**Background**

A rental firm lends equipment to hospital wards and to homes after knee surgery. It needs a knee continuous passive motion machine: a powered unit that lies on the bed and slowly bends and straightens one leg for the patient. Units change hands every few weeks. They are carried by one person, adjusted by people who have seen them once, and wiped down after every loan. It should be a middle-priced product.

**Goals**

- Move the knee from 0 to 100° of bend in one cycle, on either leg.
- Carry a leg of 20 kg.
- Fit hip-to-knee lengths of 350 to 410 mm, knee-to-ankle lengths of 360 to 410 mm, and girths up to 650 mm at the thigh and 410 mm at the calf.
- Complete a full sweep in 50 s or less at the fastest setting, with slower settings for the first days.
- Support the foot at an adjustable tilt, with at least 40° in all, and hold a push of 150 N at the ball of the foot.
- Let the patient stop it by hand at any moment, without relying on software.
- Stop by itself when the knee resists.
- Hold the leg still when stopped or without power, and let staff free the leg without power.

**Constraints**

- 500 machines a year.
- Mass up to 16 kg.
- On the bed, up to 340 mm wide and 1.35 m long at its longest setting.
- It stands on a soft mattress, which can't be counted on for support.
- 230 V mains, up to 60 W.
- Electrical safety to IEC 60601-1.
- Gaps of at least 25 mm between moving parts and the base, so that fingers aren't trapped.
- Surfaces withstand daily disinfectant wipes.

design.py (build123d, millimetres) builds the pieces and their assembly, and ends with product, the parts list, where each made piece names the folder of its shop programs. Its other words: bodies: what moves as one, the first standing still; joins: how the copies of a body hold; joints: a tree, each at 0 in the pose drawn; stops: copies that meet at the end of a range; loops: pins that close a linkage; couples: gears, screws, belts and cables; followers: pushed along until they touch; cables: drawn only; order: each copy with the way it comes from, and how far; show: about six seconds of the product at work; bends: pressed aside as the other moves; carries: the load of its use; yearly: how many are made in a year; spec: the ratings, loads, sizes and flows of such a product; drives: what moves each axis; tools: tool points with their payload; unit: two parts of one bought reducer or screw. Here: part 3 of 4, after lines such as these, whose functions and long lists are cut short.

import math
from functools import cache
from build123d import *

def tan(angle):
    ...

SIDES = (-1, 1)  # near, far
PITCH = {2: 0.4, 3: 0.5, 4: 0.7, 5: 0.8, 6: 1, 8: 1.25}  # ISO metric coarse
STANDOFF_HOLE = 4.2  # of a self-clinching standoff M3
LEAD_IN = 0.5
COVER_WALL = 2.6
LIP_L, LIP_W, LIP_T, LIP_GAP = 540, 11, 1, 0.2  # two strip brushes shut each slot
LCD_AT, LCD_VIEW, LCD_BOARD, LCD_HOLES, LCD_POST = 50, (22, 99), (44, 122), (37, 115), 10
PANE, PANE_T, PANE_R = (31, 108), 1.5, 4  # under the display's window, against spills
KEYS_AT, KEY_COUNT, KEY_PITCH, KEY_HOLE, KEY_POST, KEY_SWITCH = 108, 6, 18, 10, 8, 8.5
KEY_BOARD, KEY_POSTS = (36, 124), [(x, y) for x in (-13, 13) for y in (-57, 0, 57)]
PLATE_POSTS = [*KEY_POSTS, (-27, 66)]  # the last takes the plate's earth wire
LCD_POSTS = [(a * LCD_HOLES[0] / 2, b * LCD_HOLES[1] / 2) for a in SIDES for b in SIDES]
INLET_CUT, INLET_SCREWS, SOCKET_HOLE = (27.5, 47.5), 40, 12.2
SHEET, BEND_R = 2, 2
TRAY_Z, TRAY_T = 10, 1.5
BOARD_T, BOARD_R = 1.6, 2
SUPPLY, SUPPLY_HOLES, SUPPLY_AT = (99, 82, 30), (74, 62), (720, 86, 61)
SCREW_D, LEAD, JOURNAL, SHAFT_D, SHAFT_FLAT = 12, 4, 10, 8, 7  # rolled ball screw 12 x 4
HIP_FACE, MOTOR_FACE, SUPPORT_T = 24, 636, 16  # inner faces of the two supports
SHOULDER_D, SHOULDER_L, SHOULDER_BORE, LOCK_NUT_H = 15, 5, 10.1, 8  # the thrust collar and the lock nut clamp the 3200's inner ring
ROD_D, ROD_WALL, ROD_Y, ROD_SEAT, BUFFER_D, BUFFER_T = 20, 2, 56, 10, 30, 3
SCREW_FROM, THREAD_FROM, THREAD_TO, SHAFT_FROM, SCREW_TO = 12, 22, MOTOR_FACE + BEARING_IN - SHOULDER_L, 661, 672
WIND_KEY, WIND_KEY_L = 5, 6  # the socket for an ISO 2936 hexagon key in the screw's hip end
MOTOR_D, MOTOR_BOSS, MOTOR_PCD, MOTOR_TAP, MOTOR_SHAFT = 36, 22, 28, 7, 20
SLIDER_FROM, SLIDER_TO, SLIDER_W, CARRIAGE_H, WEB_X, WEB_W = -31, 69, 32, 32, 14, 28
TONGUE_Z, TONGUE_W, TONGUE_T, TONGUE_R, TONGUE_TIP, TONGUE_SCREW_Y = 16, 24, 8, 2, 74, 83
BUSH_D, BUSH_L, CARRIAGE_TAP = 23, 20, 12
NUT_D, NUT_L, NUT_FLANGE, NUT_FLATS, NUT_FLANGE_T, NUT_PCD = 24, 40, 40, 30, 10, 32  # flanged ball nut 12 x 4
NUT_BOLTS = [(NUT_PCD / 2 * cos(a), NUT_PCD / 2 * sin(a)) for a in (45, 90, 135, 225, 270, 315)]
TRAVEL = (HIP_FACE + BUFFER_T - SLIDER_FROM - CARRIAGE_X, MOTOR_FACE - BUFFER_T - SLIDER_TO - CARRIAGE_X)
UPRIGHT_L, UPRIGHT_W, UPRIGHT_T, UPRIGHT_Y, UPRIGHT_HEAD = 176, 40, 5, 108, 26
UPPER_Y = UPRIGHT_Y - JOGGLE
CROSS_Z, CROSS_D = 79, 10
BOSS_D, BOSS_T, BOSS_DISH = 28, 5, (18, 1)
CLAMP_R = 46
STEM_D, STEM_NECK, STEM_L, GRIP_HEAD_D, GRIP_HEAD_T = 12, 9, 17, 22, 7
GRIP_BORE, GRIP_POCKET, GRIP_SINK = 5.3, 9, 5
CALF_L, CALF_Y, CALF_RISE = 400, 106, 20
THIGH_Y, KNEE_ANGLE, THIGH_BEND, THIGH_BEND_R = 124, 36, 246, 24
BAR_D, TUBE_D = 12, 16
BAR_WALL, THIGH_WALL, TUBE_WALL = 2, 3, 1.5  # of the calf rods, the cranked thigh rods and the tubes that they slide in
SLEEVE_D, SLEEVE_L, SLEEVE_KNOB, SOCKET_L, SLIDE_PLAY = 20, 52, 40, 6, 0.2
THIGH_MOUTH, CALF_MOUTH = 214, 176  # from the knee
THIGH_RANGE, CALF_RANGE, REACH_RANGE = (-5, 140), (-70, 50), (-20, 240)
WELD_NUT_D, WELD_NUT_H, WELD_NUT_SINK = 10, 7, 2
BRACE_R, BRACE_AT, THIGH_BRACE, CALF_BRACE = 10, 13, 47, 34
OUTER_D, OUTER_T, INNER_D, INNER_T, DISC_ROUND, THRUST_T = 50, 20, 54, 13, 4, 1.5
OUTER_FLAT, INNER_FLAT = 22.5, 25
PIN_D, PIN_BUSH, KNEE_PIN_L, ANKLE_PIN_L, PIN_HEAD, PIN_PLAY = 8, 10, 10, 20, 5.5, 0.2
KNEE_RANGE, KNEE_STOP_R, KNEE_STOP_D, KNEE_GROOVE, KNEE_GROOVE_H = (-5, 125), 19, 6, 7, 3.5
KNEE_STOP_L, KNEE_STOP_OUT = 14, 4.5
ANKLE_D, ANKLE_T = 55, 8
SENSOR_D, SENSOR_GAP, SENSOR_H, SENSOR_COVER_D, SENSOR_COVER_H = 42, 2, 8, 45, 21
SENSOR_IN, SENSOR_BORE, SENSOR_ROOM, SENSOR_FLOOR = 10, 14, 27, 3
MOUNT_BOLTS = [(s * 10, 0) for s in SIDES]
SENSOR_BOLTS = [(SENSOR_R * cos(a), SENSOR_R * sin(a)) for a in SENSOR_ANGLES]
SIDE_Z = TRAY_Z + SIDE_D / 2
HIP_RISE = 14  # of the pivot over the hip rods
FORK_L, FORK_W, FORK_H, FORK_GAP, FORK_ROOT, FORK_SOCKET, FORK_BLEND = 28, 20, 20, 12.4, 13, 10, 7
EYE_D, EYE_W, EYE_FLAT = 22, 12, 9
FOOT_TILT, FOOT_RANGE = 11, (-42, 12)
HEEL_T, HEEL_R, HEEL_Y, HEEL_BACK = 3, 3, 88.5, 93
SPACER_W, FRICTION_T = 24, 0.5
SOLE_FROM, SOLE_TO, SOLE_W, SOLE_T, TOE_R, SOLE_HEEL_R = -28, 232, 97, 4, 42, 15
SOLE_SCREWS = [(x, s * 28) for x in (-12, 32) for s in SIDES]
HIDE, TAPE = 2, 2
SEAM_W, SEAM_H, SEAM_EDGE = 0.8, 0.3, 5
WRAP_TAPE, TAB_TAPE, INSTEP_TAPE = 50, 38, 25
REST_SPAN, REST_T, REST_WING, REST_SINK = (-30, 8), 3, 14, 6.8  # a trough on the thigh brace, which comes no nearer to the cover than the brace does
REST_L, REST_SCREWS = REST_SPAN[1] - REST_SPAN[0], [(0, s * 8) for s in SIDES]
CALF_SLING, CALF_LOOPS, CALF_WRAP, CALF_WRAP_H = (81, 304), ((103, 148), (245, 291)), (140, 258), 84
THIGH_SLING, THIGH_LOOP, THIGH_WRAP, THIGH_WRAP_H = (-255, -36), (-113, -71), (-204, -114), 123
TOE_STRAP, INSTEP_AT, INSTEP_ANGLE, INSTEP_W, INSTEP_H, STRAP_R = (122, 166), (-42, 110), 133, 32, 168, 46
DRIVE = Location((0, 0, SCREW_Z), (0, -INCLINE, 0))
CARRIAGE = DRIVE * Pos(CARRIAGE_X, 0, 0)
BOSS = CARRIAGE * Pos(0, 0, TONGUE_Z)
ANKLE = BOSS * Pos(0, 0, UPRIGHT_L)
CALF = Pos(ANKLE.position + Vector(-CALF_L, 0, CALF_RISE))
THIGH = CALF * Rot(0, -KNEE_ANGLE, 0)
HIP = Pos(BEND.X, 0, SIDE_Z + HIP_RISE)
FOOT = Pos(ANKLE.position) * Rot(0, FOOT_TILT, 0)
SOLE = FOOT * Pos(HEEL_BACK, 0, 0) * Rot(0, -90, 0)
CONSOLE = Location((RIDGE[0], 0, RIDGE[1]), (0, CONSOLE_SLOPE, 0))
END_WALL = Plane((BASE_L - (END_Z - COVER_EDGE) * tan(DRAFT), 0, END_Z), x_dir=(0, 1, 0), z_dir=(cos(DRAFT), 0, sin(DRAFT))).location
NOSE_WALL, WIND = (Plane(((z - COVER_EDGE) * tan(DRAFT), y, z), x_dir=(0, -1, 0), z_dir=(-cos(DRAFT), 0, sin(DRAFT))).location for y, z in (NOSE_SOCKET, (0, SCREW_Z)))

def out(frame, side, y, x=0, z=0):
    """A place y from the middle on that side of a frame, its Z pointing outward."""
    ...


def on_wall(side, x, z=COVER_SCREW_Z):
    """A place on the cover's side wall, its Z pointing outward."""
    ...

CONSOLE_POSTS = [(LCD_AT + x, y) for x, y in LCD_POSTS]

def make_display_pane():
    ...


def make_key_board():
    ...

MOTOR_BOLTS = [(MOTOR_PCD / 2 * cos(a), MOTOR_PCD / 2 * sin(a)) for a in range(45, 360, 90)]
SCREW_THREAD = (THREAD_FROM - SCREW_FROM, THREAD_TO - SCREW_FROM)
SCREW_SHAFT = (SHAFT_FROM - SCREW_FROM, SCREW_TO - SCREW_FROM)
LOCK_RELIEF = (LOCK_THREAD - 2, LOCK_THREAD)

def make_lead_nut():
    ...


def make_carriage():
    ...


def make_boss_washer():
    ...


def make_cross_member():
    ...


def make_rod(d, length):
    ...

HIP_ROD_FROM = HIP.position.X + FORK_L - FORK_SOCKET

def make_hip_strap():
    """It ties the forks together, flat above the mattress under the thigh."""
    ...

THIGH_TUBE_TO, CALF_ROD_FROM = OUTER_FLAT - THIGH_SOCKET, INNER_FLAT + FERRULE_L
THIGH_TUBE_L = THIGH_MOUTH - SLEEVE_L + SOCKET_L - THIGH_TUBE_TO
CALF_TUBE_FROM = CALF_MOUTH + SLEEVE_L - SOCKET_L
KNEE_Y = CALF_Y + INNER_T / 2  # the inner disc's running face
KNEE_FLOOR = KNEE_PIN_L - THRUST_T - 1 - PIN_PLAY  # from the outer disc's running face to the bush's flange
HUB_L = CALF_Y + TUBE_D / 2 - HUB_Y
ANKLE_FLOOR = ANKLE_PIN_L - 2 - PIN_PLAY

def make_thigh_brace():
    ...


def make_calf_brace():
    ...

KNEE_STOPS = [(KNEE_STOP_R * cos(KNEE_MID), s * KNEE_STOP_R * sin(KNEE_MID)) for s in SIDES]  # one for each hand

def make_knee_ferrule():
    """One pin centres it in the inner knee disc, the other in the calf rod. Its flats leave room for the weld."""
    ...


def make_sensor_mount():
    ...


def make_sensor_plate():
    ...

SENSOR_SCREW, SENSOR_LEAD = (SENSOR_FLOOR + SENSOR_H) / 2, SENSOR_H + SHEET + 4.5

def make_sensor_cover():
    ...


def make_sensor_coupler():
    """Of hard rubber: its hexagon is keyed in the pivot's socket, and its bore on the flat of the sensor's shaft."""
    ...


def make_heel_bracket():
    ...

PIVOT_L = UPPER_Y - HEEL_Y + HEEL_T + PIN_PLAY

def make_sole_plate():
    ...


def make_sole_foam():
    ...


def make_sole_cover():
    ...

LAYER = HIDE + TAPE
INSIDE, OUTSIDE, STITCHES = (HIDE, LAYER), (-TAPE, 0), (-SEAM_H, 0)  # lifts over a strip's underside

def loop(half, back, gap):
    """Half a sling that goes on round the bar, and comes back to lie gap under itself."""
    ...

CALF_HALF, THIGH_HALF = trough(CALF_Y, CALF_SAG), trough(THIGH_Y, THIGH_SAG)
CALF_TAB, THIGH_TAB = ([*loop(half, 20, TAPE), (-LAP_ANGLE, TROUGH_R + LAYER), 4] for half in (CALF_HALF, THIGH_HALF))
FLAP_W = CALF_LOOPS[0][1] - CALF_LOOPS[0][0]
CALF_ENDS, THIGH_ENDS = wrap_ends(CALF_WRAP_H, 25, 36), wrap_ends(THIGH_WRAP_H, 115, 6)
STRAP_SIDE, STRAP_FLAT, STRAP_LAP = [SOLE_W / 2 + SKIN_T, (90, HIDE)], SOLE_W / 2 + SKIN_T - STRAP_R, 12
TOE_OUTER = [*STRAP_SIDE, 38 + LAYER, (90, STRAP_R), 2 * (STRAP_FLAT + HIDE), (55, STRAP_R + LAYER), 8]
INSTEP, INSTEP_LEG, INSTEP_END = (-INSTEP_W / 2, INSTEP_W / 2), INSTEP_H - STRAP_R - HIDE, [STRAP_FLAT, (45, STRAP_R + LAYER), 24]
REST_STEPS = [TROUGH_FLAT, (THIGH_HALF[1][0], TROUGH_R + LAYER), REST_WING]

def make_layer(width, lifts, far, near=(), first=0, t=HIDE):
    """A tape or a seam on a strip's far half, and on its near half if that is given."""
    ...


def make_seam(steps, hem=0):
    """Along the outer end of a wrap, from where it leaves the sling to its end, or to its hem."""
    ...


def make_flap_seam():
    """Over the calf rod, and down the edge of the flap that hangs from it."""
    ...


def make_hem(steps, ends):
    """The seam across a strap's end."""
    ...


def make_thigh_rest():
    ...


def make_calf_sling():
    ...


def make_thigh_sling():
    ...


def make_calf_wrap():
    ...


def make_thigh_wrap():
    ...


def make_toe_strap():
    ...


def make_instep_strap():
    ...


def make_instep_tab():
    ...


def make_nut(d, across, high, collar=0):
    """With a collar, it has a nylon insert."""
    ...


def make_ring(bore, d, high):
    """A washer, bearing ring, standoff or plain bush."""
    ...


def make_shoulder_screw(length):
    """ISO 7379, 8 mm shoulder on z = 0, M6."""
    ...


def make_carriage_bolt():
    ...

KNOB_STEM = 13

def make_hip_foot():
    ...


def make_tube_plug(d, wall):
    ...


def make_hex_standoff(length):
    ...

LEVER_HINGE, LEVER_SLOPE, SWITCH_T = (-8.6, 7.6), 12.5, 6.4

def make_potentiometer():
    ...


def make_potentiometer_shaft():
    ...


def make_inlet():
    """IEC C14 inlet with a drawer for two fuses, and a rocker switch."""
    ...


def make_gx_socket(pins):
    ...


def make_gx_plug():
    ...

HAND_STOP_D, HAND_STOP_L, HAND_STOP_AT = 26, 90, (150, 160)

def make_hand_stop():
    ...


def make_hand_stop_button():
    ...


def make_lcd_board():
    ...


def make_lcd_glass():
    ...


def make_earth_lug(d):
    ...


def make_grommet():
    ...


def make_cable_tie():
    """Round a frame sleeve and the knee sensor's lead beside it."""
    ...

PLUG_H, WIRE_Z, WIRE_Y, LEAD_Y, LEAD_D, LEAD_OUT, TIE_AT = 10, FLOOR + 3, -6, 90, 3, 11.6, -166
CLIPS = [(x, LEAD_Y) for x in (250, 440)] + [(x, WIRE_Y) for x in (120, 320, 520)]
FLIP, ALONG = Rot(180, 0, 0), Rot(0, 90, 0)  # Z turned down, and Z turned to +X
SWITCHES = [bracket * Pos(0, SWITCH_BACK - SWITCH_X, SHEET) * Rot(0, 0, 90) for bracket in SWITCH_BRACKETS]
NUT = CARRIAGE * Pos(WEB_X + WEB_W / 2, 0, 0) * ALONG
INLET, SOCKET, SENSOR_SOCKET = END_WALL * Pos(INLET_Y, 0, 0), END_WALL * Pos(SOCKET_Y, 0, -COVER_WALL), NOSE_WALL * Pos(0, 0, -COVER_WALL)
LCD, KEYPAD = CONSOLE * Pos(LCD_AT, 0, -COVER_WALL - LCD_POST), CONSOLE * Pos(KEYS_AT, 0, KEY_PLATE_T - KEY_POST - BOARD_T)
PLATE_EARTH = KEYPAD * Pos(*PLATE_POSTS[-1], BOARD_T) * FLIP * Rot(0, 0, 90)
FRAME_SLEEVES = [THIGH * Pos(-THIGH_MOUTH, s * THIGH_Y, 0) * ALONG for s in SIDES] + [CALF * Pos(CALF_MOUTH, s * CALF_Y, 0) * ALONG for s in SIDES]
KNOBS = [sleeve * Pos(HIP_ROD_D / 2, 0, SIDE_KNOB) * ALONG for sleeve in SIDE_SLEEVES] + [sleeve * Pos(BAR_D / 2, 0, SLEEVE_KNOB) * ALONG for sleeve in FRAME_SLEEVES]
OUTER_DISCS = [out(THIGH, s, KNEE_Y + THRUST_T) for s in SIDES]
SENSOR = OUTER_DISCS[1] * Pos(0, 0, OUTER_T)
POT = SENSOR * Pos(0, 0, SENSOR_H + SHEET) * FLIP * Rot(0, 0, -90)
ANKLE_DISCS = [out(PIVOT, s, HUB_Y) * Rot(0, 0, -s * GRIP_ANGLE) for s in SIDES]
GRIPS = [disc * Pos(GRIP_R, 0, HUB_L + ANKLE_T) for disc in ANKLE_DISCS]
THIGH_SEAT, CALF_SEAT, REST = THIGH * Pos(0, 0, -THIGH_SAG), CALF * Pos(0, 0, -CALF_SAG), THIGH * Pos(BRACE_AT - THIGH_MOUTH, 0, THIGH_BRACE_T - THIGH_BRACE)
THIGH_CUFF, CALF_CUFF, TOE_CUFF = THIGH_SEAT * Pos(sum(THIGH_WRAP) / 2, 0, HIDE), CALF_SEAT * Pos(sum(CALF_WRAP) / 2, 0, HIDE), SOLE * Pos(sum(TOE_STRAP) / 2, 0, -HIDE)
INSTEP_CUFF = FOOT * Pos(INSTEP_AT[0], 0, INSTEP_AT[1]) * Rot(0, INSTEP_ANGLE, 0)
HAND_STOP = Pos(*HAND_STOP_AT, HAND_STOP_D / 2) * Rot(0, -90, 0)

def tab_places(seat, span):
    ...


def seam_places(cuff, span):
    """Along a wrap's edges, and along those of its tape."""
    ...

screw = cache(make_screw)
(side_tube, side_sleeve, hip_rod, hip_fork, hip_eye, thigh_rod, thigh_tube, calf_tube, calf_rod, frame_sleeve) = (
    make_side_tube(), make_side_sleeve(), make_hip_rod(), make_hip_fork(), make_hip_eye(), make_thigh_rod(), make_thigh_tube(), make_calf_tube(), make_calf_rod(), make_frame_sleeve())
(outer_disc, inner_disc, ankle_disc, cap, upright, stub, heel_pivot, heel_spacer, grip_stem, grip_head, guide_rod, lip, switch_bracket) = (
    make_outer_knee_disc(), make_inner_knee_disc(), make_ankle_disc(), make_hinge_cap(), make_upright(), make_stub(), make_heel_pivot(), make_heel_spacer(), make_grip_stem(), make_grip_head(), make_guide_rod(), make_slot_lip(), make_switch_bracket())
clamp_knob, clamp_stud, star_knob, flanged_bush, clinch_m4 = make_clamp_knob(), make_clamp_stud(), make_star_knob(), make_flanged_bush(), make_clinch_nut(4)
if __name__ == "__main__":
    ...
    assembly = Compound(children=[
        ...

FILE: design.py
        CONSOLE * Pos(LCD_AT, 0, -COVER_WALL - PANE_T) * make_display_pane(),  # Display pane-1
        *[CONSOLE * Pos(x, y, -0.04) * screw("ISO10642", 3, 6) for x, y in CONSOLE_POSTS],  # Console screw
        *[LCD * Pos(x, y, 0) * make_hex_standoff(LCD_POST) for x, y in LCD_POSTS],  # Display standoff
        LCD * make_lcd_board(),  # Display board-1
        LCD * make_lcd_glass(),  # Display glass-1
        *[LCD * Pos(x, y, -BOARD_T) * FLIP * screw("ISO7380", 3, 6) for x, y in LCD_POSTS],  # Display screw
        *[KEYPAD * Pos(x, y, BOARD_T + KEY_POST) * FLIP * make_ring(3, STANDOFF_HOLE, KEY_POST) for x, y in PLATE_POSTS],  # Key standoff
        KEYPAD * make_key_board(),  # Key board-1
        *[KEYPAD * Pos(x, y, 0) * FLIP * screw("ISO7380", 3, 6) for x, y in KEY_POSTS],  # Board screw
        PLATE_EARTH * make_earth_lug(3),  # Plate lug-1
        PLATE_EARTH * Pos(0, 0, 0.8) * make_ring(3.2, 6, 0.4),  # Plate washer-1
        PLATE_EARTH * Pos(0, 0, 1.2) * screw("ISO7380", 3, 6),  # Plate screw-1
        INLET * make_inlet(),  # Mains inlet-1
        *[INLET * Pos(s * INLET_SCREWS / 2, 0, 2.96) * screw("ISO10642", 3, 10) for s in SIDES],  # Inlet screw
        *[INLET * Pos(s * INLET_SCREWS / 2, 0, -COVER_WALL) * FLIP * make_nut(3, 5.5, 2.4) for s in SIDES],  # Inlet nut
        SOCKET * make_gx_socket(2),  # Stop socket-1
        SENSOR_SOCKET * make_gx_socket(4),  # Sensor socket-1
        *[place * Pos(0, 0, COVER_WALL) * make_nut(12, 14, 2) for place in (SOCKET, SENSOR_SOCKET)],  # Socket nut
        SOCKET * make_gx_plug(),  # Stop plug-1
        SENSOR_SOCKET * make_gx_plug(),  # Sensor plug-1
        HAND_STOP * make_hand_stop(),  # Hand stop-1
        HAND_STOP * Pos(0, 0, HAND_STOP_L) * make_hand_stop_button(),  # Hand stop button-1
        CARRIAGE * make_carriage(),  # Carriage-1
        *[CARRIAGE * Pos(x, s * ROD_Y, 0) * ALONG * make_ring(ROD_D + 0.04, BUSH_D, BUSH_L) for x in (SLIDER_FROM + LEAD_IN, SLIDER_TO - LEAD_IN - BUSH_L) for s in SIDES],  # Guide bush
        NUT * make_lead_nut(),  # Lead nut-1
        *[NUT * Pos(x, y, NUT_FLANGE_T) * screw("ISO4762", 4, 20) for x, y in NUT_BOLTS],  # Nut screw
        *[BOSS * Rot(0, 0, 90 - 90 * s) * Pos(0, UPRIGHT_Y + UPRIGHT_T, 0) * Rot(90, 0, 0) * upright for s in SIDES],  # Upright
        *[out(BOSS, s, UPRIGHT_Y) * stub for s in SIDES],  # Stub
        *[out(BOSS, s, UPRIGHT_Y + UPRIGHT_T) * make_boss_washer() for s in SIDES],  # Boss washer
        *[out(BOSS, s, UPRIGHT_Y + UPRIGHT_T + BOSS_T - BOSS_DISH[1]) * screw("ISO7380", 5, 10) for s in SIDES],  # Stub screw
        *[CARRIAGE * Pos(0, s * TONGUE_SCREW_Y, -CARRIAGE_H / 2) * FLIP * screw("ISO4762", 8, 35) for s in SIDES],  # Tongue screw
        out(BOSS, 1, -UPRIGHT_Y, z=CROSS_Z) * make_cross_member(),  # Cross member-1
        *[out(BOSS, s, UPRIGHT_Y + UPRIGHT_T, z=CROSS_Z) * screw("ISO7380", 5, 16) for s in SIDES],  # Cross screw
        *[Pos(HIP_ROD_FROM, s * THIGH_Y, SIDE_Z) * ALONG * Rot(0, 0, 180) * hip_rod for s in SIDES],  # Hip rod
        *[HIP * Pos(0, s * THIGH_Y, 0) * Rot(90, 0, 0) * hip_fork for s in SIDES],  # Hip fork
        *[HIP * Pos((FORK_ROOT + FORK_L) / 2 - 1, s * THIGH_Y, -HIP_RISE - FORK_H / 2) * make_hip_foot() for s in SIDES],  # Hip foot
        Pos(HIP.position.X, 0, TRAY_Z) * make_hip_strap(),  # Hip strap-1
        *[out(HIP, s, THIGH_Y - FORK_W / 2) * make_rod(PIN_D, FORK_W) for s in SIDES],  # Hip pin
        *[out(HIP, s, THIGH_Y) * Rot(0, 0, -90 * s) * hip_eye for s in SIDES],  # Hip eye
        *[out(HIP, s, THIGH_Y - EYE_W / 2) * make_ring(PIN_D + 0.02, PIN_BUSH, EYE_W) for s in SIDES],  # Hip bush
        *[HIP * Pos(0, s * THIGH_Y, EYE_FLAT) * thigh_rod for s in SIDES],  # Thigh rod
        *[place * frame_sleeve for place in FRAME_SLEEVES],  # Frame sleeve
        *[place * Pos(0, 0, (SLEEVE_D - BAR_D) / 2 - WELD_NUT_SINK) * make_ring(5, WELD_NUT_D, WELD_NUT_H) for place in KNOBS],  # Weld nut
        *[place * Pos(0, 0, KNOB_STEM) * clamp_knob for place in KNOBS],  # Clamp knob
        *[place * clamp_stud for place in KNOBS],  # Clamp stud

        *[THIGH * Pos(-THIGH_TUBE_TO - THIGH_TUBE_L, s * THIGH_Y, 0) * ALONG * thigh_tube for s in SIDES],  # Thigh tube
        THIGH * Pos(BRACE_AT - THIGH_MOUTH, 0, -THIGH_BRACE) * make_thigh_brace(),  # Thigh brace-1
        *[place * outer_disc for place in OUTER_DISCS],  # Outer knee disc
        *[place * Pos(0, 0, KNEE_FLOOR) * flanged_bush for place in OUTER_DISCS],  # Hinge bush
        *[out(CALF, s, KNEE_Y) * make_ring(PIN_D + 0.2, 30, THRUST_T) for s in SIDES],  # Thrust washer
        *[out(CALF, s, KNEE_Y) * inner_disc for s in SIDES],  # Inner knee disc
        *[out(CALF, s, KNEE_Y + KNEE_STOP_OUT - KNEE_STOP_L, *KNEE_STOPS[1]) * make_rod(KNEE_STOP_D, KNEE_STOP_L) for s in SIDES],  # Knee stop pin
        *[out(CALF, s, KNEE_Y) * make_shoulder_screw(KNEE_PIN_L) for s in SIDES],  # Knee pivot
        THIGH * Pos(TIE_AT, THIGH_Y, 0) * ALONG * make_cable_tie(),  # Cable tie-1
        SENSOR * make_sensor_mount(),  # Sensor mount-1
        *[SENSOR * Pos(x, y, SENSOR_FLOOR) * screw("ISO4762", 3, 20) for x, y in MOUNT_BOLTS],  # Mount screw
        SENSOR * Pos(0, 0, SENSOR_H) * make_sensor_plate(),  # Sensor plate-1
        POT * make_potentiometer(),  # Potentiometer-1
        POT * Pos(0, 0, SHEET) * make_nut(7, 10, 2.5),  # Potentiometer nut-1
        out(CALF, 1, POT.position.Y) * FLIP * make_potentiometer_shaft(),  # Potentiometer shaft-1
        out(CALF, 1, KNEE_Y + KNEE_PIN_L + PIN_HEAD) * make_sensor_coupler(),  # Sensor coupler-1
        SENSOR * Pos(0, 0, SENSOR_GAP) * make_sensor_cover(),  # Sensor cover-1
        *[out(SENSOR, s, SENSOR_COVER_D / 2, z=SENSOR_SCREW) * screw("ISO7380", 3, 8) for s in SIDES],  # Sensor screw
        *[SENSOR * Pos(x, y, SENSOR_H + SHEET) * screw("ISO7380", 3, 8) for x, y in SENSOR_BOLTS],  # Sensor screw
        SENSOR * Location((-SENSOR_COVER_D / 2, 0, SENSOR_LEAD), (0, -90, 0)) * make_grommet(),  # Grommet-1
        OUTER_DISCS[0] * Pos(0, 0, OUTER_T) * cap,  # Hinge cap-1
        SENSOR * Pos(0, 0, SENSOR_GAP + SENSOR_COVER_H) * cap,  # Hinge cap-2
        *[place * Pos(0, 0, HUB_L + ANKLE_T) * cap for place in ANKLE_DISCS],  # Hinge cap
        *[CALF * Pos(INNER_FLAT, s * CALF_Y, 0) * ALONG * make_knee_ferrule() for s in SIDES],  # Knee ferrule
        *[CALF * Pos(CALF_ROD_FROM, s * CALF_Y, 0) * ALONG * calf_rod for s in SIDES],  # Calf rod
        *[CALF * Pos(CALF_TUBE_FROM, s * CALF_Y, 0) * ALONG * calf_tube for s in SIDES],  # Calf tube
        *[CALF * Pos(CALF_L, s * CALF_Y, 0) * ALONG * make_tube_plug(TUBE_D, TUBE_WALL) for s in SIDES],  # Calf plug
        CALF * Pos(CALF_MOUTH + BRACE_AT, 0, -CALF_BRACE) * make_calf_brace(),  # Calf brace-1
        *[place * ankle_disc for place in ANKLE_DISCS],  # Ankle disc
        *[place * Pos(0, 0, ANKLE_FLOOR) * flanged_bush for place in ANKLE_DISCS],  # Hinge bush
        *[place * FLIP * flanged_bush for place in ANKLE_DISCS],  # Hinge bush
        *[out(ANKLE, s, UPPER_Y + UPRIGHT_T) * make_shoulder_screw(ANKLE_PIN_L) for s in SIDES],  # Ankle pivot
        *[place * grip_stem for place in GRIPS],  # Grip stem
        *[place * Pos(0, 0, STEM_L) * grip_head for place in GRIPS],  # Grip head
        *[place * Pos(0, 0, STEM_L + GRIP_HEAD_T - GRIP_SINK) * screw("ISO4762", 5, 25) for place in GRIPS],  # Grip screw
        *[out(ANKLE, s, UPPER_Y - PIVOT_L) * heel_pivot for s in SIDES],  # Heel pivot
        *[out(ANKLE, s, HEEL_Y + FRICTION_T) * Rot(0, 0, 90 * s) * heel_spacer for s in SIDES],  # Heel spacer
        *[out(ANKLE, s, HEEL_Y, z=-CLAMP_R) * make_ring(10, SPACER_W, FRICTION_T) for s in SIDES],  # Friction washer
        *[out(ANKLE, s, HEEL_Y - HEEL_T, z=-CLAMP_R) * FLIP * make_carriage_bolt() for s in SIDES],  # Heel bolt
        *[out(ANKLE, s, UPPER_Y + UPRIGHT_T, z=-CLAMP_R) * star_knob for s in SIDES],  # Star knob
        *[out(ANKLE, s, UPPER_Y + UPRIGHT_T, z=-CLAMP_R) * make_ring(6, 9, 13) for s in SIDES],  # Star knob bush
        FOOT * make_heel_bracket(),  # Heel bracket-1
        SOLE * make_sole_plate(),  # Sole plate-1
        *[SOLE * Pos(x, y, SOLE_T - 0.02) * screw("ISO10642", 4, 12) for x, y in SOLE_SCREWS],  # Sole screw
        *[SOLE * Pos(x, y, -HEEL_T) * FLIP * make_nut(4, 7, 3.2, 1.8) for x, y in SOLE_SCREWS],  # Sole nut
        SOLE * Pos(0, 0, SOLE_T) * make_sole_foam(),  # Sole foam-1
        SOLE * make_sole_cover(),  # Sole cover-1
        SOLE * Pos(0, 0, -HIDE) * make_toe_strap(),  # Toe strap-1
        TOE_CUFF * make_layer(TAB_TAPE, INSIDE, TOE_OUTER, first=3),  # Toe tape-1
        TOE_CUFF * make_hem(TOE_OUTER, TOE_STRAP),  # Toe hem-1
        INSTEP_CUFF * make_instep_strap(),  # Instep strap-1
        INSTEP_CUFF * Pos(0, 0, LAYER) * make_instep_tab(),  # Instep tab-1
        INSTEP_CUFF * make_layer(INSTEP_TAPE, INSIDE, INSTEP_END, [STRAP_FLAT, (90, STRAP_R), 2 * STRAP_LAP]),  # Instep tape-1
        REST * make_thigh_rest(),  # Thigh rest-1
        *[REST * Pos(x, y, REST_T - 0.04) * screw("ISO10642", 3, 6) for x, y in REST_SCREWS],  # Rest screw
        REST * Pos(sum(REST_SPAN) / 2, 0, 0) * make_layer(REST_L, (REST_T, REST_T + TAPE), REST_STEPS, REST_STEPS, t=REST_T),  # Rest tape-1
        THIGH_SEAT * make_thigh_sling(),  # Thigh sling-1
        *[place * make_layer(TAB_TAPE, OUTSIDE, THIGH_TAB, first=6) for place in tab_places(THIGH_SEAT, THIGH_LOOP)],  # Thigh tab tape
        THIGH_SEAT * Pos(0, 0, HIDE) * make_thigh_wrap(),  # Thigh wrap-1
        THIGH_CUFF * make_layer(WRAP_TAPE, INSIDE, THIGH_ENDS[1]),  # Thigh wrap tape-1
        *[place * make_seam(THIGH_ENDS[1]) for place in seam_places(THIGH_CUFF, THIGH_WRAP)],  # Thigh seam
        CALF_SEAT * make_calf_sling(),  # Calf sling-1
        *[place * make_layer(TAB_TAPE, OUTSIDE, loop(CALF_HALF, 35, 2 * TAPE + 0.1), first=2) for place in tab_places(CALF_SEAT, CALF_LOOPS[0])],  # Calf tab strap
        *[place * make_layer(TAB_TAPE, OUTSIDE, CALF_TAB, first=6) for place in tab_places(CALF_SEAT, CALF_LOOPS[1])],  # Calf tab tape
        *[place * Pos(s * (FLAP_W / 2 - SEAM_EDGE), 0, 0) * make_flap_seam() for place in tab_places(CALF_SEAT, CALF_LOOPS[0]) for s in SIDES],  # Flap seam
        CALF_SEAT * Pos(0, 0, HIDE) * make_calf_wrap(),  # Calf wrap-1
        CALF_CUFF * make_layer(WRAP_TAPE, INSIDE, CALF_ENDS[1]),  # Calf wrap tape-1
        *[place * make_seam(CALF_ENDS[1], SEAM_EDGE) for place in seam_places(CALF_CUFF, CALF_WRAP)],  # Calf seam
        CALF_CUFF * make_hem(CALF_ENDS[1], CALF_WRAP),  # Calf hem-1
    ])


def n(name, *numbers):
    """The names of copies."""
    return [f"{name}-{k}" for k in numbers or (1,)]


def both(*names):
    return [copy for name in names for copy in n(name, 1, 2)]


def every(name, count):
    return n(name, *range(1, count + 1))


def at(place, x=0, y=0, z=0):
    return [round(v, 3) for v in (place * Pos(x, y, z)).position]


def way(place, x=0, y=0, z=0):
    return [round(v, 6) for v in (place * Pos(x, y, z)).position - place.position]


def made(name, material, finish, **more):
    return {name: {"folder": name.lower().replace(" ", "_"), "material": material, "finish": finish, **more}}


def bought(name, what, material=None, finish=None, grams=None, **more):
    return {name: {"bought": what, **{k: v for k, v in (("material", material), ("finish", finish), ("grams", grams)) if v}, **more}}


def thread(male, d, pitch, a, b):
    return {"male": male, "d": d, "pitch": pitch, "from": list(a), "to": list(b)}


def put(copies, direction=None, travel=40, **more):
    return {"put": copies, **({"from": list(direction), "travel": travel} if direction else {}), **more}


def outside(name, travel=40, inward=False):
    """Two steps: the near copy from the near side, the far one from the far side."""
    return [put(n(name, k + 1), (0, -s if inward else s, 0), travel) for k, s in enumerate(SIDES)]


def cable(d, finish, *corners):
    """A cable along straight runs, with bends of four diameters. A corner is a point on the base, or (body, point)."""
    corners = [(c[0], Vector(c[1])) if isinstance(c[0], str) else ("base", Vector(c)) for c in corners]
    ways = [(b - a).normalized() for (_, a), (_, b) in zip(corners, corners[1:])]
    through = [(*corners[0], ways[0])]
    for (body, corner), u, v in zip(corners[1:-1], ways, ways[1:]):
        reach = max(4 * d * tan(u.get_angle(v) / 2), d)
        through += [(body, corner - u * reach, u)] * ((corner - u * reach - through[-1][1]).length > 1) + [(body, corner + v * reach, v)]
    through.append((*corners[-1], ways[-1]))
    return {"d": d, "finish": finish, "through": [[body, [round(v, 2) for v in point], [round(v, 3) for v in heading]] for body, point, heading in through]}


STEEL, STRONG_STEEL, SHEET_ALU, BAR_ALU, CHROME, BLACK = "mild steel S235", "structural steel S355", "aluminium 5052-H32", "aluminium 6061-T6", "chrome", "black plastic"
UP, DOWN, TOE, HEAD, FAR, NEAR = (0, 0, 1), (0, 0, -1), (1, 0, 0), (-1, 0, 0), (0, 1, 0), (0, -1, 0)
FORTH, BACK, RISE, SINK = way(DRIVE, 1), way(DRIVE, -1), way(DRIVE, z=1), way(DRIVE, z=-1)
MOTOR_NAME = "planetary gear motor 36 mm, 24 V, 200 rpm, 0.9 N m, 1.4 A, with Hall encoder and spring brake 24 V 0.15 A that slips at 1.5 N m on the output"
SCREW_NAME = f"ball screw and nut 12 x 4, thread {THREAD_TO - THREAD_FROM} long, 8.8 kN, ends machined, one with a {WIND_KEY} mm hexagon socket"
FIXED_NAME = "double-row angular-contact ball bearing 3200-2RS, 10 x 30 x 14, C 7.6 kN, C0 4.3 kN"
COUPLING_NAME = "jaw coupling 25 x 30, bores 8 mm, 3 N m"
SWITCH_NAME = "roller lever microswitch 20 x 10, changeover, gold contacts, 0.1 A 30 V, solder tags"
POT_NAME = "contactless Hall potentiometer 18 mm, 5 V, two opposed outputs 0.5 to 4.5 V over 140 deg, no stop, 50 million turns, flatted shaft 6 x 13, M7"
KNOB_NAME, STAR_NAME = "fluted knob 28 with M5 stud, hardened cone point", "star knob 38 with long hub, M6 threaded bush"
LCD_NAME = "character LCD module 1602 large, 16 x 2, 122 x 44, 5 V"
STOP_NAME = "hand-held stop button, latching, normally closed, 24 V 5 A, with 2 m of lead"

PIECES = {}
for entry in [
    made("Cover", "ABS V0", "#e6e3d8 plastic"),
    made("Deck rib", "ABS V0", BLACK),
    made("Key plate", SHEET_ALU, "aluminium"),
    made("Overlay", "PET", "#3f8fb5 plastic"),
    made("Display pane", "acrylic", "clear"),
    made("Tray", SHEET_ALU, "black paint"),
    made("Supply bracket", SHEET_ALU, "aluminium"),
    made("Switch bracket", SHEET_ALU, "aluminium"),
    made("Motor bracket", BAR_ALU, "aluminium"),
    made("Hip support", BAR_ALU, "aluminium"),
    made("Motor support", BAR_ALU, "aluminium"),
    made("Carriage", BAR_ALU, "black anodised aluminium"),
    made("Guide rod", "hardened shaft steel", "steel"),
    made("Rod plug", BAR_ALU, "aluminium"),
    made("Thrust collar", "alloy steel 42CrMo4", "steel"),
    made("Main board", "FR4", "green"),
    made("Key board", "FR4", "green"),
    *[made(name, STEEL, CHROME) for name in (
        "Side sleeve", "Hip fork", "Hip eye", "Frame sleeve", "Outer knee disc", "Inner knee disc", "Knee ferrule", "Calf tube", "Ankle disc", "Cross member", "Boss washer", "Heel pivot")],
    *[made(name, STRONG_STEEL, CHROME) for name in ("Cross bar", "Rear bar", "Hip strap", "Side tube", "Thigh tube", "Thigh brace", "Calf rod", "Calf brace", "Upright")],
    *[made(name, "alloy steel 42CrMo4", CHROME) for name in ("Stub", "Hip rod")],  # bought quenched and tempered; on a soft mattress the hip rods carry the hip alone
    made("Thigh rod", "alloy steel 42CrMo4", CHROME),  # seamless tube to EN 10305-1, quenched and tempered after bending and welding: the drive's thrust bends its crank
    made("Hinge cap", BAR_ALU, "#1590b8 anodised aluminium"),
    made("Grip stem", BAR_ALU, "black anodised aluminium"),
    made("Grip head", BAR_ALU, "#a9a8a2 anodised aluminium"),
    made("Sensor mount", BAR_ALU, "aluminium"),
    made("Sensor plate", SHEET_ALU, "aluminium"),
    made("Sensor cover", BAR_ALU, "aluminium"),
    made("Sensor coupler", "rubber EPDM", "black rubber"),
    made("Heel bracket", SHEET_ALU, "#d4d5d3 paint"),
    made("Heel spacer", SHEET_ALU, "aluminium"),
    made("Thigh rest", "ABS", BLACK),
    made("Sole plate", SHEET_ALU, "black paint"),
    made("Sole foam", "foam", "grey foam"),
    *[made(name, "leather", "#1b1b1c plastic") for name in ("Sole cover", "Toe strap", "Instep strap", "Instep tab", "Thigh sling", "Thigh wrap", "Calf sling", "Calf wrap")],  # imitation leather
    *[bought(name, f"sew-on hook-and-loop tape, {width} wide, a hook and a loop strip", "nylon fabric", "#1b1b1c plastic", grams) for name, width, grams in (
        ("Thigh wrap tape", WRAP_TAPE, 11), ("Calf wrap tape", WRAP_TAPE, 7), ("Thigh tab tape", TAB_TAPE, 1.5), ("Calf tab tape", TAB_TAPE, 1.2), ("Toe tape", TAB_TAPE, 3), ("Instep tape", INSTEP_TAPE, 2.5))],
    bought("Rest tape", f"hook-and-loop tape, {REST_L} wide, a self-adhesive hook and a sew-on loop strip", "nylon fabric", "#1b1b1c plastic", 3),
    bought("Calf tab strap", f"back-to-back hook-and-loop strap, {TAB_TAPE} wide", "nylon fabric", "#1b1b1c plastic", 3),
    *[bought(name, "polyester sewing thread, lock-stitched", "polyester fabric", "#050505 plastic", 0.05) for name in ("Thigh seam", "Calf seam", "Flap seam", "Calf hem", "Toe hem")],
    *[bought(name, size, finish="zinc steel") for name, size in (
        ("Clinch nut M4", "CLINCH M4"), ("Board standoff", "STANDOFF M3x10"), ("Sole screw", "ISO10642 M4x12"), ("Sole nut", "ISO10511 M4"),
        ("Foot screw", "ISO7380 M4x8"), ("Hip support screw", "ISO7380 M5x16"), ("Motor support screw", "ISO7380 M5x16"),
        ("Rod screw", "ISO10642 M5x20"), ("Switch bracket screw", "ISO7380 M3x8"),
        ("Switch screw", "ISO7045 M2x12"), ("Switch washer", "ISO7089 M2"), ("Switch nut", "ISO4032 M2"), ("Set screw", "ISO4026 M4x8"),
        ("Motor screw", "ISO4762 M3x10"), ("Motor bracket screw", "ISO4762 M4x12"), ("Mount screw", "ISO4762 M3x20"), ("Key standoff", "STANDOFF M3x8"), ("Rest screw", "ISO10642 M3x6"),
        ("Supply bracket screw", "ISO7380 M4x8"), ("Supply screw", "ISO7380 M3x4"), ("Earth screw", "ISO7380 M4x6"), ("Plate screw", "ISO7380 M3x6"), ("Board screw", "ISO7380 M3x6"),
        ("Cover screw", "ISO7380 M4x8"), ("Console screw", "ISO10642 M3x6"), ("Display screw", "ISO7380 M3x6"), ("Inlet screw", "ISO10642 M3x10"), ("Inlet nut", "ISO4032 M3"),
        ("Nut screw", "ISO4762 M4x20"), ("Stub screw", "ISO7380 M5x10"), ("Tongue screw", "ISO4762 M8x35"), ("Cross screw", "ISO7380 M5x16"),
        ("Sensor screw", "ISO7380 M3x8"), ("Grip screw", "ISO4762 M5x25"))],
    *[bought(name, size) for name, size in (("Hip foot", "FOOT 12x8"), ("Bearing outer ring", "BEARING 6200"), ("Bearing inner ring", "BEARING 6200"), ("Knee stop pin", "ISO2338 6x14"), ("Hip pin", "ISO2338 8x20"))],
    bought("Fixed bearing outer ring", FIXED_NAME, "bearing steel", "steel", 38),
    bought("Fixed bearing inner ring", FIXED_NAME, "bearing steel", "steel", 13),
    bought("Lock nut", f"ball screw lock nut M10 x 1, 16 across flats, {LOCK_NUT_H} high, with a brass-tipped set screw, tightened to 3 N m", "steel C45", "blackened steel", 9,
           threads=[thread(False, JOURNAL, 1, (0, 0, 0), (0, 0, LOCK_NUT_H))]),
    bought("Foot", "rubber foot 20 x 10, screw hole M4, 9 kg", "rubber", "black rubber", 4),
    bought("Side plug", "tube end plug for tube dia. 16 x 1-2", "LDPE", BLACK, 1),
    bought("Calf plug", "tube end plug for tube dia. 16 x 1-2", "LDPE", "grey plastic", 1),
    bought("Circlip", "bore circlip DIN 472 30 x 1.2", "spring steel", "blackened steel", 2, flexible=True),
    bought("Buffer", "rubber buffer washer 21 x 30 x 3", "rubber", "black rubber", 1.4),
    bought("Guide bush", "wrapped composite bush 20 x 23 x 20", "steel, bronze and PTFE", "bronze", 15),
    bought("Hip bush", "wrapped composite bush 8 x 10 x 12", "steel, bronze and PTFE", "bronze", 2),
    bought("Hinge bush", "flanged plain bush 8 x 10 x 7.5, flange 15, plastic", "acetal", "grey plastic", 0.5),
    bought("Thrust washer", "acetal thrust washer 8.2 x 30 x 1.5", "acetal", "white plastic", 1.4),
    *[bought(name, f"shoulder screw 8 x {length}, M6, ISO 7379, 12.9", "alloy steel", "blackened steel", grams, threads=[thread(True, 6, 1, (0, 0, -2.6), (0, 0, -11))])
      for name, length, grams in (("Knee pivot", KNEE_PIN_L, 11), ("Ankle pivot", ANKLE_PIN_L, 15))],
    bought("Weld nut", "round weld nut M5, 10 x 7", STEEL, CHROME, 3, threads=[thread(False, 5, 0.8, (0, 0, 0), (0, 0, WELD_NUT_H))]),
    bought("Slot lip", f"strip brush for slots, soft nylon bristles on a flat self-adhesive back, {LIP_W} x {LIP_T}, cut to {LIP_L}", "PA6", BLACK, 4, flexible=True),
    bought("Hole plug", "hole plug 16 mm, flat head 20, panel 0.8 to 3.2", "PA6", BLACK, 1),
    bought("Nose plug", "hole plug 10 mm, flat head 13, panel 0.8 to 3.2", "PA6", "white plastic", 0.4),
    bought("Friction washer", "friction washer 10 x 24 x 0.5, rubberised cork", "rubber and cork", "#3a2f28 rubber", 0.15),
    bought("Grommet", "split rubber grommet for a 5 mm hole, 5 x 3, 1.5 mm panel", "rubber", "black rubber", 0.2, flexible=True),
    bought("Cable clip", "self-adhesive cable clip 12 x 12, for leads to 4 mm", "PA6", "white plastic", 0.5),
    bought("Cable tie", "nylon cable tie 2.5 x 100, drawn tight and trimmed", "PA6", BLACK, 0.2, flexible=True),
    bought("Heel bolt", "carriage bolt M6 x 20, DIN 603, class 4.6", "steel", "blackened steel", 7, threads=[thread(True, 6, 1, (0, 0, -4), (0, 0, -20))]),
    bought("Clamp knob", KNOB_NAME, "PA6-GF30", BLACK, 8),
    bought("Clamp stud", KNOB_NAME, "zinc steel", "zinc steel", 5, threads=[thread(True, 5, 0.8, (0, 0, KNOB_STEM), (0, 0, 0.5))]),
    bought("Star knob", STAR_NAME, "PA6-GF30", BLACK, 20),
    bought("Star knob bush", STAR_NAME, "brass", "brass", 4, threads=[thread(False, 6, 1, (0, 0, 0), (0, 0, 13))]),
    bought("Lead screw", SCREW_NAME, "bearing steel", "steel", 530, threads=[
        thread(True, SCREW_D, LEAD, (0, 0, SCREW_THREAD[0]), (0, 0, SCREW_THREAD[1])), thread(True, JOURNAL, 1, (0, 0, LOCK_RELIEF[1]), (0, 0, SCREW_SHAFT[0]))]),
    bought("Lead nut", SCREW_NAME, "bearing steel", "steel", 137, threads=[thread(False, SCREW_D, LEAD, (0, 0, NUT_FLANGE_T - NUT_L), (0, 0, NUT_FLANGE_T))]),
    bought("Gear motor", MOTOR_NAME, "steel and zinc", "steel", 560, threads=[thread(False, 3, 0.5, (x, y, 0), (x, y, -MOTOR_TAP)) for x, y in MOTOR_BOLTS]),
    bought("Motor shaft", MOTOR_NAME, "steel C45", "steel", 12),
    bought("Coupling hub", COUPLING_NAME, "aluminium", "aluminium", 14, threads=[thread(False, 4, 0.7, (12.5, 0, 5), (4, 0, 5))]),
    bought("Coupling spider", COUPLING_NAME, "TPU", "red plastic", 3),
    bought("End switch", SWITCH_NAME, "PBT", BLACK, 1.6),
    bought("Switch lever", SWITCH_NAME, "stainless steel 301", "stainless steel", 0.15),
    bought("Potentiometer", POT_NAME, "PBT and brass", BLACK, 8, threads=[thread(True, 7, 0.75, (0, 0, 1), (0, 0, 7))]),
    bought("Potentiometer shaft", POT_NAME, "stainless steel 303", "stainless steel", 3),
    bought("Potentiometer nut", "panel nut M7 x 0.75", "nickel brass", "nickel", 0.8, threads=[thread(False, 7, 0.75, (0, 0, 0), (0, 0, 2.5))]),
    bought("Power supply", "enclosed medical power supply 230 V to 24 V 50 W, 2.2 A, 99 x 82 x 30", "aluminium", "aluminium", 230,
           threads=[thread(False, 3, 0.5, *[(a * SUPPLY_HOLES[0] / 2, b * SUPPLY_HOLES[1] / 2, z) for z in (0, 2.6)]) for a in SIDES for b in SIDES]),
    bought("Mains inlet", "IEC appliance inlet with two-pole switch and two fuses, C14, 10 A, screwed, with a 1 A slow fuse 5 x 20 in each pole", "PA6 V0", BLACK, 30),
    bought("Earth lug", "ring terminal M4 for 2 x 0.75 mm2, crimped", "tinned copper", "tin", 1),
    bought("Plate lug", "ring terminal M3 for 0.75 mm2, crimped", "tinned copper", "tin", 0.6),
    *[bought(name, f"toothed lock washer M{d}, DIN 6798 A", "spring steel", "zinc steel", grams) for name, d, grams in (("Toothed washer", 4, 0.1), ("Plate washer", 3, 0.05))],
    *[bought(f"{use} socket", f"GX aviation connector, 12 mm panel socket, {pins} pins, 125 V, 5 A", "zinc alloy, nickel plated", "nickel", 6, threads=[thread(True, 12, 1, (0, 0, 0), (0, 0, 9.5))])
      for use, pins in (("Stop", 2), ("Sensor", 4))],
    bought("Socket nut", "panel nut M12 x 1", "nickel brass", "nickel", 1, threads=[thread(False, 12, 1, (0, 0, 0), (0, 0, 2))]),
    *[bought(f"{use} plug", f"GX aviation connector, 12 mm cable plug, {pins} pins, 5 A", "zinc alloy, nickel plated", "nickel", 10, threads=[thread(False, 12, 1, (0, 0, 5), (0, 0, 9.5))])
      for use, pins in (("Stop", 2), ("Sensor", 4))],
    bought("Hand stop", STOP_NAME, "ABS", "light grey plastic", 35),
    bought("Hand stop button", STOP_NAME, "ABS", "red plastic", 2),
    bought("Display board", LCD_NAME, "glass-filled epoxy board", "green", 17),
    bought("Display glass", LCD_NAME, "glass and acrylic light guide", "#8f9f4a plastic", 43),
    bought("Display standoff", f"brass hexagon spacer M3 x {LCD_POST}, tapped through", "brass", "brass", 1.5, threads=[thread(False, 3, 0.5, (0, 0, 0), (0, 0, LCD_POST))]),
]:
    PIECES.update(entry)

KNOB_NAMES = [f"{side} {part} knob" for part in ("hip", "thigh", "calf") for side in ("near", "far")]
STITCHED = {  # tapes and seams, by the piece that they are sewn to
    "Thigh sling-1": ["Rest tape-1", *both("Thigh tab tape")], "Thigh wrap-1": ["Thigh wrap tape-1", *every("Thigh seam", 4)],
    "Calf sling-1": [*both("Calf tab strap", "Calf tab tape"), *every("Flap seam", 4)], "Calf wrap-1": ["Calf wrap tape-1", "Calf hem-1", *every("Calf seam", 4)],
    "Toe strap-1": ["Toe tape-1", "Toe hem-1"], "Instep strap-1": ["Instep tape-1"],
}


def sewn(*names):
    return [copy for name in names for copy in (f"{name}-1", *STITCHED[f"{name}-1"])]


BODIES = {
    "base": n("Tray"),
    "screw": ["Lead screw-1", "Lock nut-1", "Coupling spider-1", "Motor shaft-1", "Thrust collar-1", "Bearing inner ring-1", "Fixed bearing inner ring-1", *both("Coupling hub", "Set screw")],
    "carriage": ["Carriage-1", "Lead nut-1", "Cross member-1", *every("Guide bush", 4), *every("Nut screw", 6), *both(
        "Upright", "Stub", "Boss washer", "Stub screw", "Tongue screw", "Cross screw", "Ankle pivot", "Heel pivot", "Heel spacer", "Friction washer", "Heel bolt", "Star knob", "Star knob bush")],
    "hip rods": ["Hip strap-1", *both("Hip rod", "Hip fork", "Hip foot", "Hip pin")],
    "thigh rods": both("Hip eye", "Hip bush", "Thigh rod"),
    "thigh": ["Thigh brace-1", "Thigh rest-1", "Cable tie-1", *sewn("Thigh sling", "Thigh wrap"), "Sensor mount-1", "Sensor plate-1", "Sensor cover-1", "Grommet-1", "Potentiometer-1", "Potentiometer nut-1",
              *n("Weld nut", 3, 4), *every("Sensor screw", 4), *both("Frame sleeve", "Thigh tube", "Outer knee disc", "Hinge bush", "Hinge cap", "Mount screw", "Rest screw")],
    "calf rods": ["Potentiometer shaft-1", "Sensor coupler-1", *both("Inner knee disc", "Knee ferrule", "Calf rod", "Knee stop pin", "Knee pivot", "Thrust washer")],
    "calf": ["Calf brace-1", *sewn("Calf sling", "Calf wrap"), *n("Frame sleeve", 3, 4), *n("Weld nut", 5, 6), *n("Hinge bush", 3, 4, 5, 6), *n("Hinge cap", 3, 4),
             *both("Calf tube", "Calf plug", "Ankle disc", "Grip stem", "Grip head", "Grip screw")],
    "foot": ["Heel bracket-1", "Sole plate-1", "Sole foam-1", "Sole cover-1", "Instep tab-1", *sewn("Toe strap", "Instep strap"), *every("Sole screw", 4), *every("Sole nut", 4)],
    "hip lever": n("Switch lever", 1),
    "foot lever": n("Switch lever", 2),
    **{name: [f"Clamp knob-{k}", f"Clamp stud-{k}"] for k, name in enumerate(KNOB_NAMES, 1)},
}

JOINS = [
    *[[nut, "Tray-1", "press"] for nut in [*every("Clinch nut M4", 13), *every("Board standoff", 6)]],
    *[[nut, "Supply bracket-1", "press"] for nut in n("Clinch nut M4", 14, 15)],
    *[[post, "Key plate-1", "press"] for post in every("Key standoff", len(PLATE_POSTS))],
    *[[piece, "Cover-1", "glue"] for piece in [*every("Slot lip", 4), *both("Deck rib"), "Key plate-1", "Display pane-1"]], ["Overlay-1", "Key plate-1", "glue"],
    *[[plug, "Tray-1", "snap"] for plug in both("Hole plug")], ["Nose plug-1", "Cover-1", "snap"],
    *[[bush, "Carriage-1", "press"] for bush in every("Guide bush", 4)],
    *[[f"Buffer-{k}", support, "glue"] for support, ks in (("Hip support-1", (1, 2)), ("Motor support-1", (3, 4))) for k in ks],
    *[join for k in (1, 2) for join in (  # the welds are TIG fillets, made in a jig and polished before plating
        [f"Side sleeve-{k}", f"Side tube-{k}", "weld"], ["Cross bar-1", f"Side sleeve-{k}", "weld"], ["Rear bar-1", f"Side tube-{k}", "weld"],
        [f"Hip fork-{k}", f"Hip rod-{k}", "weld"], [f"Hip fork-{k}", "Hip strap-1", "weld"], [f"Hip pin-{k}", f"Hip fork-{k}", "press"], [f"Hip eye-{k}", f"Thigh rod-{k}", "weld"],
        [f"Frame sleeve-{k}", f"Thigh tube-{k}", "weld"], [f"Frame sleeve-{k}", "Thigh brace-1", "weld"], [f"Outer knee disc-{k}", f"Thigh tube-{k}", "weld"],
        [f"Frame sleeve-{k + 2}", f"Calf tube-{k}", "weld"], [f"Frame sleeve-{k + 2}", "Calf brace-1", "weld"], [f"Ankle disc-{k}", f"Calf tube-{k}", "weld"],
        [f"Inner knee disc-{k}", f"Knee ferrule-{k}", "weld"], [f"Knee ferrule-{k}", f"Calf rod-{k}", "weld"],
        [f"Rod plug-{k}", f"Guide rod-{k}", "glue"], [f"Rod plug-{k + 2}", f"Guide rod-{k}", "glue"], [f"Stub-{k}", f"Upright-{k}", "press"], [f"Friction washer-{k}", f"Heel spacer-{k}", "glue"],
        [f"Weld nut-{k}", f"Side sleeve-{k}", "weld"], [f"Weld nut-{k + 2}", f"Frame sleeve-{k}", "weld"], [f"Weld nut-{k + 4}", f"Frame sleeve-{k + 2}", "weld"],
        [f"Hip foot-{k}", f"Hip fork-{k}", "glue"], [f"Side plug-{k}", f"Side tube-{k}", "press"], [f"Calf plug-{k}", f"Calf tube-{k}", "press"], [f"Hip bush-{k}", f"Hip eye-{k}", "press"],
        [f"Hinge bush-{k}", f"Outer knee disc-{k}", "press"], [f"Hinge bush-{k + 2}", f"Ankle disc-{k}", "press"], [f"Hinge bush-{k + 4}", f"Ankle disc-{k}", "press"],
        [f"Knee stop pin-{k}", f"Inner knee disc-{k}", "press"], [f"Hinge cap-{k + 2}", f"Ankle disc-{k}", "press"])],
    ["Hinge cap-1", "Outer knee disc-1", "press"], ["Hinge cap-2", "Sensor cover-1", "press"],
    ["Sensor coupler-1", "Knee pivot-2", "press"], ["Sensor coupler-1", "Potentiometer shaft-1", "press"],
    ["Sole foam-1", "Sole plate-1", "glue"], ["Sole cover-1", "Sole plate-1", "glue"], ["Toe strap-1", "Sole plate-1", "glue"], ["Instep strap-1", "Sole cover-1", "sew"], ["Instep tab-1", "Sole cover-1", "sew"],
    *[[clip, "Tray-1", "glue"] for clip in every("Cable clip", len(CLIPS))], ["Cable tie-1", "Frame sleeve-2", "tie"],
    ["Thigh wrap-1", "Thigh sling-1", "sew"], ["Calf wrap-1", "Calf sling-1", "sew"], ["Rest tape-1", "Thigh rest-1", "glue"],
    *[[copy, piece, "sew"] for piece, copies in STITCHED.items() for copy in copies], ["Instep tape-1", "Instep tab-1", "sew"],
]

CLAMPED = {"hip reach": 0, "thigh length": 0, "calf length": 0}
UNDONE = 720  # two turns lift a stud's cone out of its dimple


def undone(part):
    return {f"{side} {part} knob": UNDONE for side in ("near", "far")}

# Each length is held on either side by a stud, whose cone seats in a dimple and presses the rod to its sleeve; holds_by names one near pair
JOINTS = [
    {"name": "carriage", "type": "slide", "on": "base", "moves": "carriage", "at": at(CARRIAGE), "axis": FORTH, "range": list(TRAVEL), "after": CLAMPED},
    {"name": "screw", "type": "hinge", "on": "base", "moves": "screw", "at": at(DRIVE, MOTOR_FACE), "axis": FORTH},
    {"name": "hip reach", "type": "slide", "on": "base", "moves": "hip rods", "at": at(HIP), "axis": HEAD, "range": list(REACH_RANGE), "comes_out": True,
     "after": {**undone("hip"), "thigh length": 0, "calf length": 0, "carriage": -220}, "holds_by": ["Clamp stud-1", "Hip rod-1"]},
    {"name": "hip", "type": "hinge", "on": "hip rods", "moves": "thigh rods", "at": at(HIP), "axis": NEAR, "range": [-25, 96], "after": {**undone("hip"), "thigh length": 0, "calf length": 0}},
    {"name": "thigh length", "type": "slide", "on": "thigh rods", "moves": "thigh", "at": at(THIGH, -THIGH_MOUTH), "axis": way(THIGH, 1), "range": list(THIGH_RANGE), "comes_out": True,
     "after": {**undone("thigh"), "hip reach": 0, "calf length": 0, "carriage": 0}, "holds_by": ["Frame sleeve-1", "Thigh rod-1"]},
    {"name": "knee", "type": "hinge", "on": "thigh", "moves": "calf rods", "at": at(CALF), "axis": FAR, "range": [k - KNEE_ANGLE for k in KNEE_RANGE], "after": {**undone("hip"), "thigh length": 0, "calf length": 0}},
    {"name": "calf length", "type": "slide", "on": "calf rods", "moves": "calf", "at": at(CALF, CALF_MOUTH), "axis": TOE, "range": list(CALF_RANGE), "comes_out": True,
     "after": {**undone("calf"), "hip reach": 0, "thigh length": 0, "carriage": -200}, "holds_by": ["Clamp stud-5", "Calf rod-1"]},
    {"name": "ankle", "type": "hinge", "on": "carriage", "moves": "foot", "at": at(ANKLE), "axis": FAR, "range": list(FOOT_RANGE), "holds_by": ["Friction washer-1", "Heel bracket-1"]},
    *[{"name": name, "type": "screw", "on": ("base", "thigh", "calf")[k // 2], "moves": name, "at": at(place), "axis": way(place, z=1), "pitch": PITCH[5], "range": [0, 12 * 360], "comes_out": True}
      for k, (name, place) in enumerate(zip(KNOB_NAMES, KNOBS))],
    *[{"name": name, "type": "hinge", "on": "base", "moves": name, "at": at(place, *LEVER_HINGE, SWITCH_T / 2), "axis": way(place, z=-1), "range": [0, 10.5]} for name, place in zip(("hip lever", "foot lever"), SWITCHES)],
]


def support_steps(k, name, bearing):
    inward, pair = (FORTH, BACK)[k - 1], (2 * k - 1, 2 * k)
    return {"group": name.lower(), "steps": [
        put(n(name)), put([f"{bearing} outer ring-1", f"{bearing} inner ring-1"], BACK), put(n("Circlip", k), BACK), put(n("Buffer", *pair), inward),
        put(n("Switch bracket", k), inward), put(n("Switch bracket screw", *pair), inward), put([f"End switch-{k}", f"Switch lever-{k}"], RISE), put(n("Switch screw", *pair), RISE),
        put(n("Switch washer", *pair), SINK, 15), put(n("Switch nut", *pair), SINK, 15)]}


def side_steps(k):
    side = (NEAR, FAR)[k - 1]
    return [
        {"group": f"thigh rod {k}", "steps": [put(n("Thigh rod", k)), put(n("Hip eye", k), DOWN), put(n("Hip bush", k), side)]},
        {"group": f"hip rod {k}", "steps": [put(n("Hip rod", k)), put(n("Hip fork", k), HEAD)]},
        {"group": f"calf rod {k}", "steps": [put(n("Inner knee disc", k)), put(n("Knee ferrule", k), TOE), put(n("Calf rod", k), TOE), put(n("Knee stop pin", k), side), put(n("Thrust washer", k), side)]},
        {"group": f"guide rod {k}", "steps": [put(n("Guide rod", k)), put(n("Rod plug", k), BACK), put(n("Rod plug", k + 2), FORTH)]},
        {"group": f"upright {k}", "steps": [put(n("Stub", k)), put(n("Upright", k), side), put(n("Boss washer", k), side), put(n("Stub screw", k), side)]},
        {"group": f"heel spacer {k}", "steps": [put(n("Heel spacer", k)), put(n("Friction washer", k), (FAR, NEAR)[k - 1])]},
    ]


def stitch(*names):
    """Slings, wraps and straps are sewn up flat, and shut in place by their tapes."""
    return [put([copy], in_place="tied") for copy in sewn(*names)]


def knobs(direction, *numbers):
    return [put([f"Clamp knob-{k}", f"Clamp stud-{k}"], direction, 20) for k in numbers]


CONSOLE_OUT, CONSOLE_IN, END_OUT, END_IN = way(CONSOLE, z=1), way(CONSOLE, z=-1), way(END_WALL, z=1), way(END_WALL, z=-1)
NOSE_OUT, NOSE_IN = way(NOSE_WALL, z=1), way(NOSE_WALL, z=-1)
WALL_IN = [way(on_wall(s, 0), z=-1) for s in SIDES]
SLEEVES = [*both("Side sleeve"), *every("Frame sleeve", 4)]
ORDER = [
    *[{"group": f"sleeve {k}", "steps": [put([sleeve]), put(n("Weld nut", k), way(place, z=1))]} for k, (sleeve, place) in enumerate(zip(SLEEVES, KNOBS), 1)],
    *side_steps(1),
    *side_steps(2),
    {"group": "side frame", "steps": [put(both("Side tube")), put(["@sleeve 1"], HEAD), put(["@sleeve 2"], HEAD), put(["Cross bar-1", "Rear bar-1"], DOWN), put(both("Side plug"), TOE)]},
    {"group": "carriage", "steps": [put(n("Carriage")), put(both("Guide bush"), BACK), put(n("Guide bush", 3, 4), FORTH)]},
    support_steps(1, "Hip support", "Bearing"),
    support_steps(2, "Motor support", "Fixed bearing"),
    {"group": "motor", "steps": [
        put(n("Motor bracket")), put(["Gear motor-1", "Motor shaft-1"], FORTH), put(every("Motor screw", 4), BACK, 60), put(n("Coupling hub", 2), BACK, 60), put(n("Set screw", 2), RISE)]},
    {"group": "drive", "steps": [
        put(["@carriage"]), put(["Lead screw-1", "Lead nut-1"], FORTH, 600), put(every("Nut screw", 6), FORTH, 60), put(["@guide rod 1"], FORTH, 600), put(["@guide rod 2"], FORTH, 600),
        put(["@hip support"], BACK, 60), put(n("Thrust collar"), FORTH, 60), put(["@motor support"], FORTH, 90), put(both("Rod screw"), BACK), put(n("Rod screw", 3, 4), FORTH),
        put(n("Lock nut"), FORTH), put(n("Coupling hub"), FORTH), put(n("Set screw"), RISE), put(n("Coupling spider"), FORTH), put(["@motor"], FORTH, 60), put(both("Motor bracket screw"), FORTH, 60)]},
    {"group": "key plate", "steps": [put(n("Key plate")), put(every("Key standoff", len(PLATE_POSTS)), CONSOLE_OUT)]},
    {"group": "supply", "steps": [put(n("Supply bracket")), put(n("Clinch nut M4", 14, 15), UP), put(n("Power supply"), NEAR), put(every("Supply screw", 4), FAR)]},
    {"group": "cover", "steps": [
        put(n("Cover")), put(both("Deck rib"), DOWN, 100), *[put(n("Slot lip", k + 1), WALL_IN[k // 2], 20) for k in range(4)], put(n("Display pane"), CONSOLE_IN),
        put(every("Display standoff", 4), CONSOLE_IN), put(every("Console screw", 4), CONSOLE_OUT), put(["@key plate"], CONSOLE_OUT),
        put(["Display board-1", "Display glass-1"], CONSOLE_IN), put(every("Display screw", 4), CONSOLE_IN), put(n("Key board"), CONSOLE_IN), put(n("Board screw", *range(7, 13)), CONSOLE_IN),
        put(n("Plate lug"), CONSOLE_IN), put(n("Plate washer"), CONSOLE_IN), put(n("Plate screw"), CONSOLE_IN),
        put(n("Overlay"), CONSOLE_OUT), put(n("Mains inlet"), END_OUT), put(both("Inlet screw"), END_OUT), put(both("Inlet nut"), END_IN, 35),
        put(n("Stop socket"), END_IN, 20), put(n("Socket nut"), END_OUT), put(n("Sensor socket"), NOSE_IN, 20), put(n("Socket nut", 2), NOSE_OUT)]},
    {"group": "hip", "steps": [
        put(n("Hip strap")), put(["@hip rod 1"], NEAR), put(["@hip rod 2"], FAR), put(["@thigh rod 1"], UP), put(["@thigh rod 2"], UP), *outside("Hip pin"), put(both("Hip foot"), DOWN)]},
    {"group": "thigh", "steps": [
        put(both("Thigh tube")), put(["@sleeve 3"], way(THIGH, -1)), put(["@sleeve 4"], way(THIGH, -1)), put(n("Thigh brace"), way(THIGH, z=-1)), put(both("Outer knee disc"), way(THIGH, 1)), *outside("Hinge bush"),
        put(n("Thigh rest"), way(THIGH, z=1), 60), put(both("Rest screw"), way(THIGH, z=1))]},
    {"group": "calf", "steps": [
        put(both("Calf tube")), put(["@sleeve 5"], HEAD), put(["@sleeve 6"], HEAD), put(n("Calf brace"), DOWN), *outside("Ankle disc"), put(both("Calf plug"), TOE),
        put(n("Hinge bush", 3, 6), NEAR), put(n("Hinge bush", 4, 5), FAR)]},
    {"group": "sensor", "steps": [
        put(n("Sensor plate")), put(["Potentiometer-1", "Potentiometer shaft-1"], FAR), put(n("Potentiometer nut"), NEAR)]},
    {"group": "sensor cover", "steps": [put(n("Sensor cover")), put(n("Grommet"), way(SENSOR, -1), 10)]},
    {"group": "foot", "steps": [
        put(n("Heel bracket")), put(n("Sole plate"), way(SOLE, z=1), 160), put(every("Sole screw", 4), way(SOLE, z=1)), put(every("Sole nut", 4), way(SOLE, z=-1)),
        put(n("Sole foam"), way(SOLE, z=1), 160), put(n("Sole cover"), way(SOLE, z=1), 160), put(n("Instep tab"), in_place="tied"), *stitch("Toe strap", "Instep strap")]},
    put(n("Tray")),
    put(n("Clinch nut M4", 1, 2, 3, 4), WALL_IN[0], 20), put(n("Clinch nut M4", 5, 6, 7, 8), WALL_IN[1], 20), put(n("Clinch nut M4", *range(9, 14)), UP),
    put(every("Board standoff", 6), DOWN), put(every("Cable clip", len(CLIPS)), UP),
    put(every("Foot", 4), DOWN), put(every("Foot screw", 4), DOWN),
    put(["@drive"], UP, 80), put(["@side frame"], DOWN), put(both("Hip support screw", "Motor support screw"), DOWN),
    put(["@supply"], UP, 100), put(both("Supply bracket screw"), DOWN), put(n("Earth lug"), UP), put(n("Toothed washer"), UP), put(n("Earth screw"), UP),
    put(n("Main board"), UP, 90), put(every("Board screw", 6), UP, 90),
    put(["@cover"], UP, 120), *[{"put": n("Cover screw", *range(4 * k + 1, 4 * k + 5)), "path": [way(on_wall(s, 0), z=10), [0, 0, 12]]} for k, s in enumerate(SIDES)], put(n("Nose plug"), NOSE_OUT),
    put(["@upright 1"], NEAR, 50), put(n("Cross member"), FAR), put(["@upright 2"], FAR, 50), *outside("Cross screw"), put(both("Tongue screw"), SINK, 80), put(both("Hole plug"), DOWN),
    put(["@hip"], HEAD, 300), *knobs(UP, 1, 2), put(["@thigh"], way(THIGH, 1), 200), *knobs(way(THIGH, z=-1), 3, 4),
    put(["@calf rod 1"], FAR, 20), put(["@calf rod 2"], NEAR, 20), *outside("Knee pivot"),
    {"put": ["@calf"], "path": [[110, 0, 0], [0, 0, 120]]}, *knobs(DOWN, 5, 6),
    put(["@foot"], UP, 140), put(["@heel spacer 1"], DOWN, 20), put(["@heel spacer 2"], DOWN, 20), *outside("Heel pivot", inward=True), *outside("Ankle pivot"), *outside("Heel bolt", inward=True),
    put(["Star knob-1", "Star knob bush-1"], NEAR), put(["Star knob-2", "Star knob bush-2"], FAR),
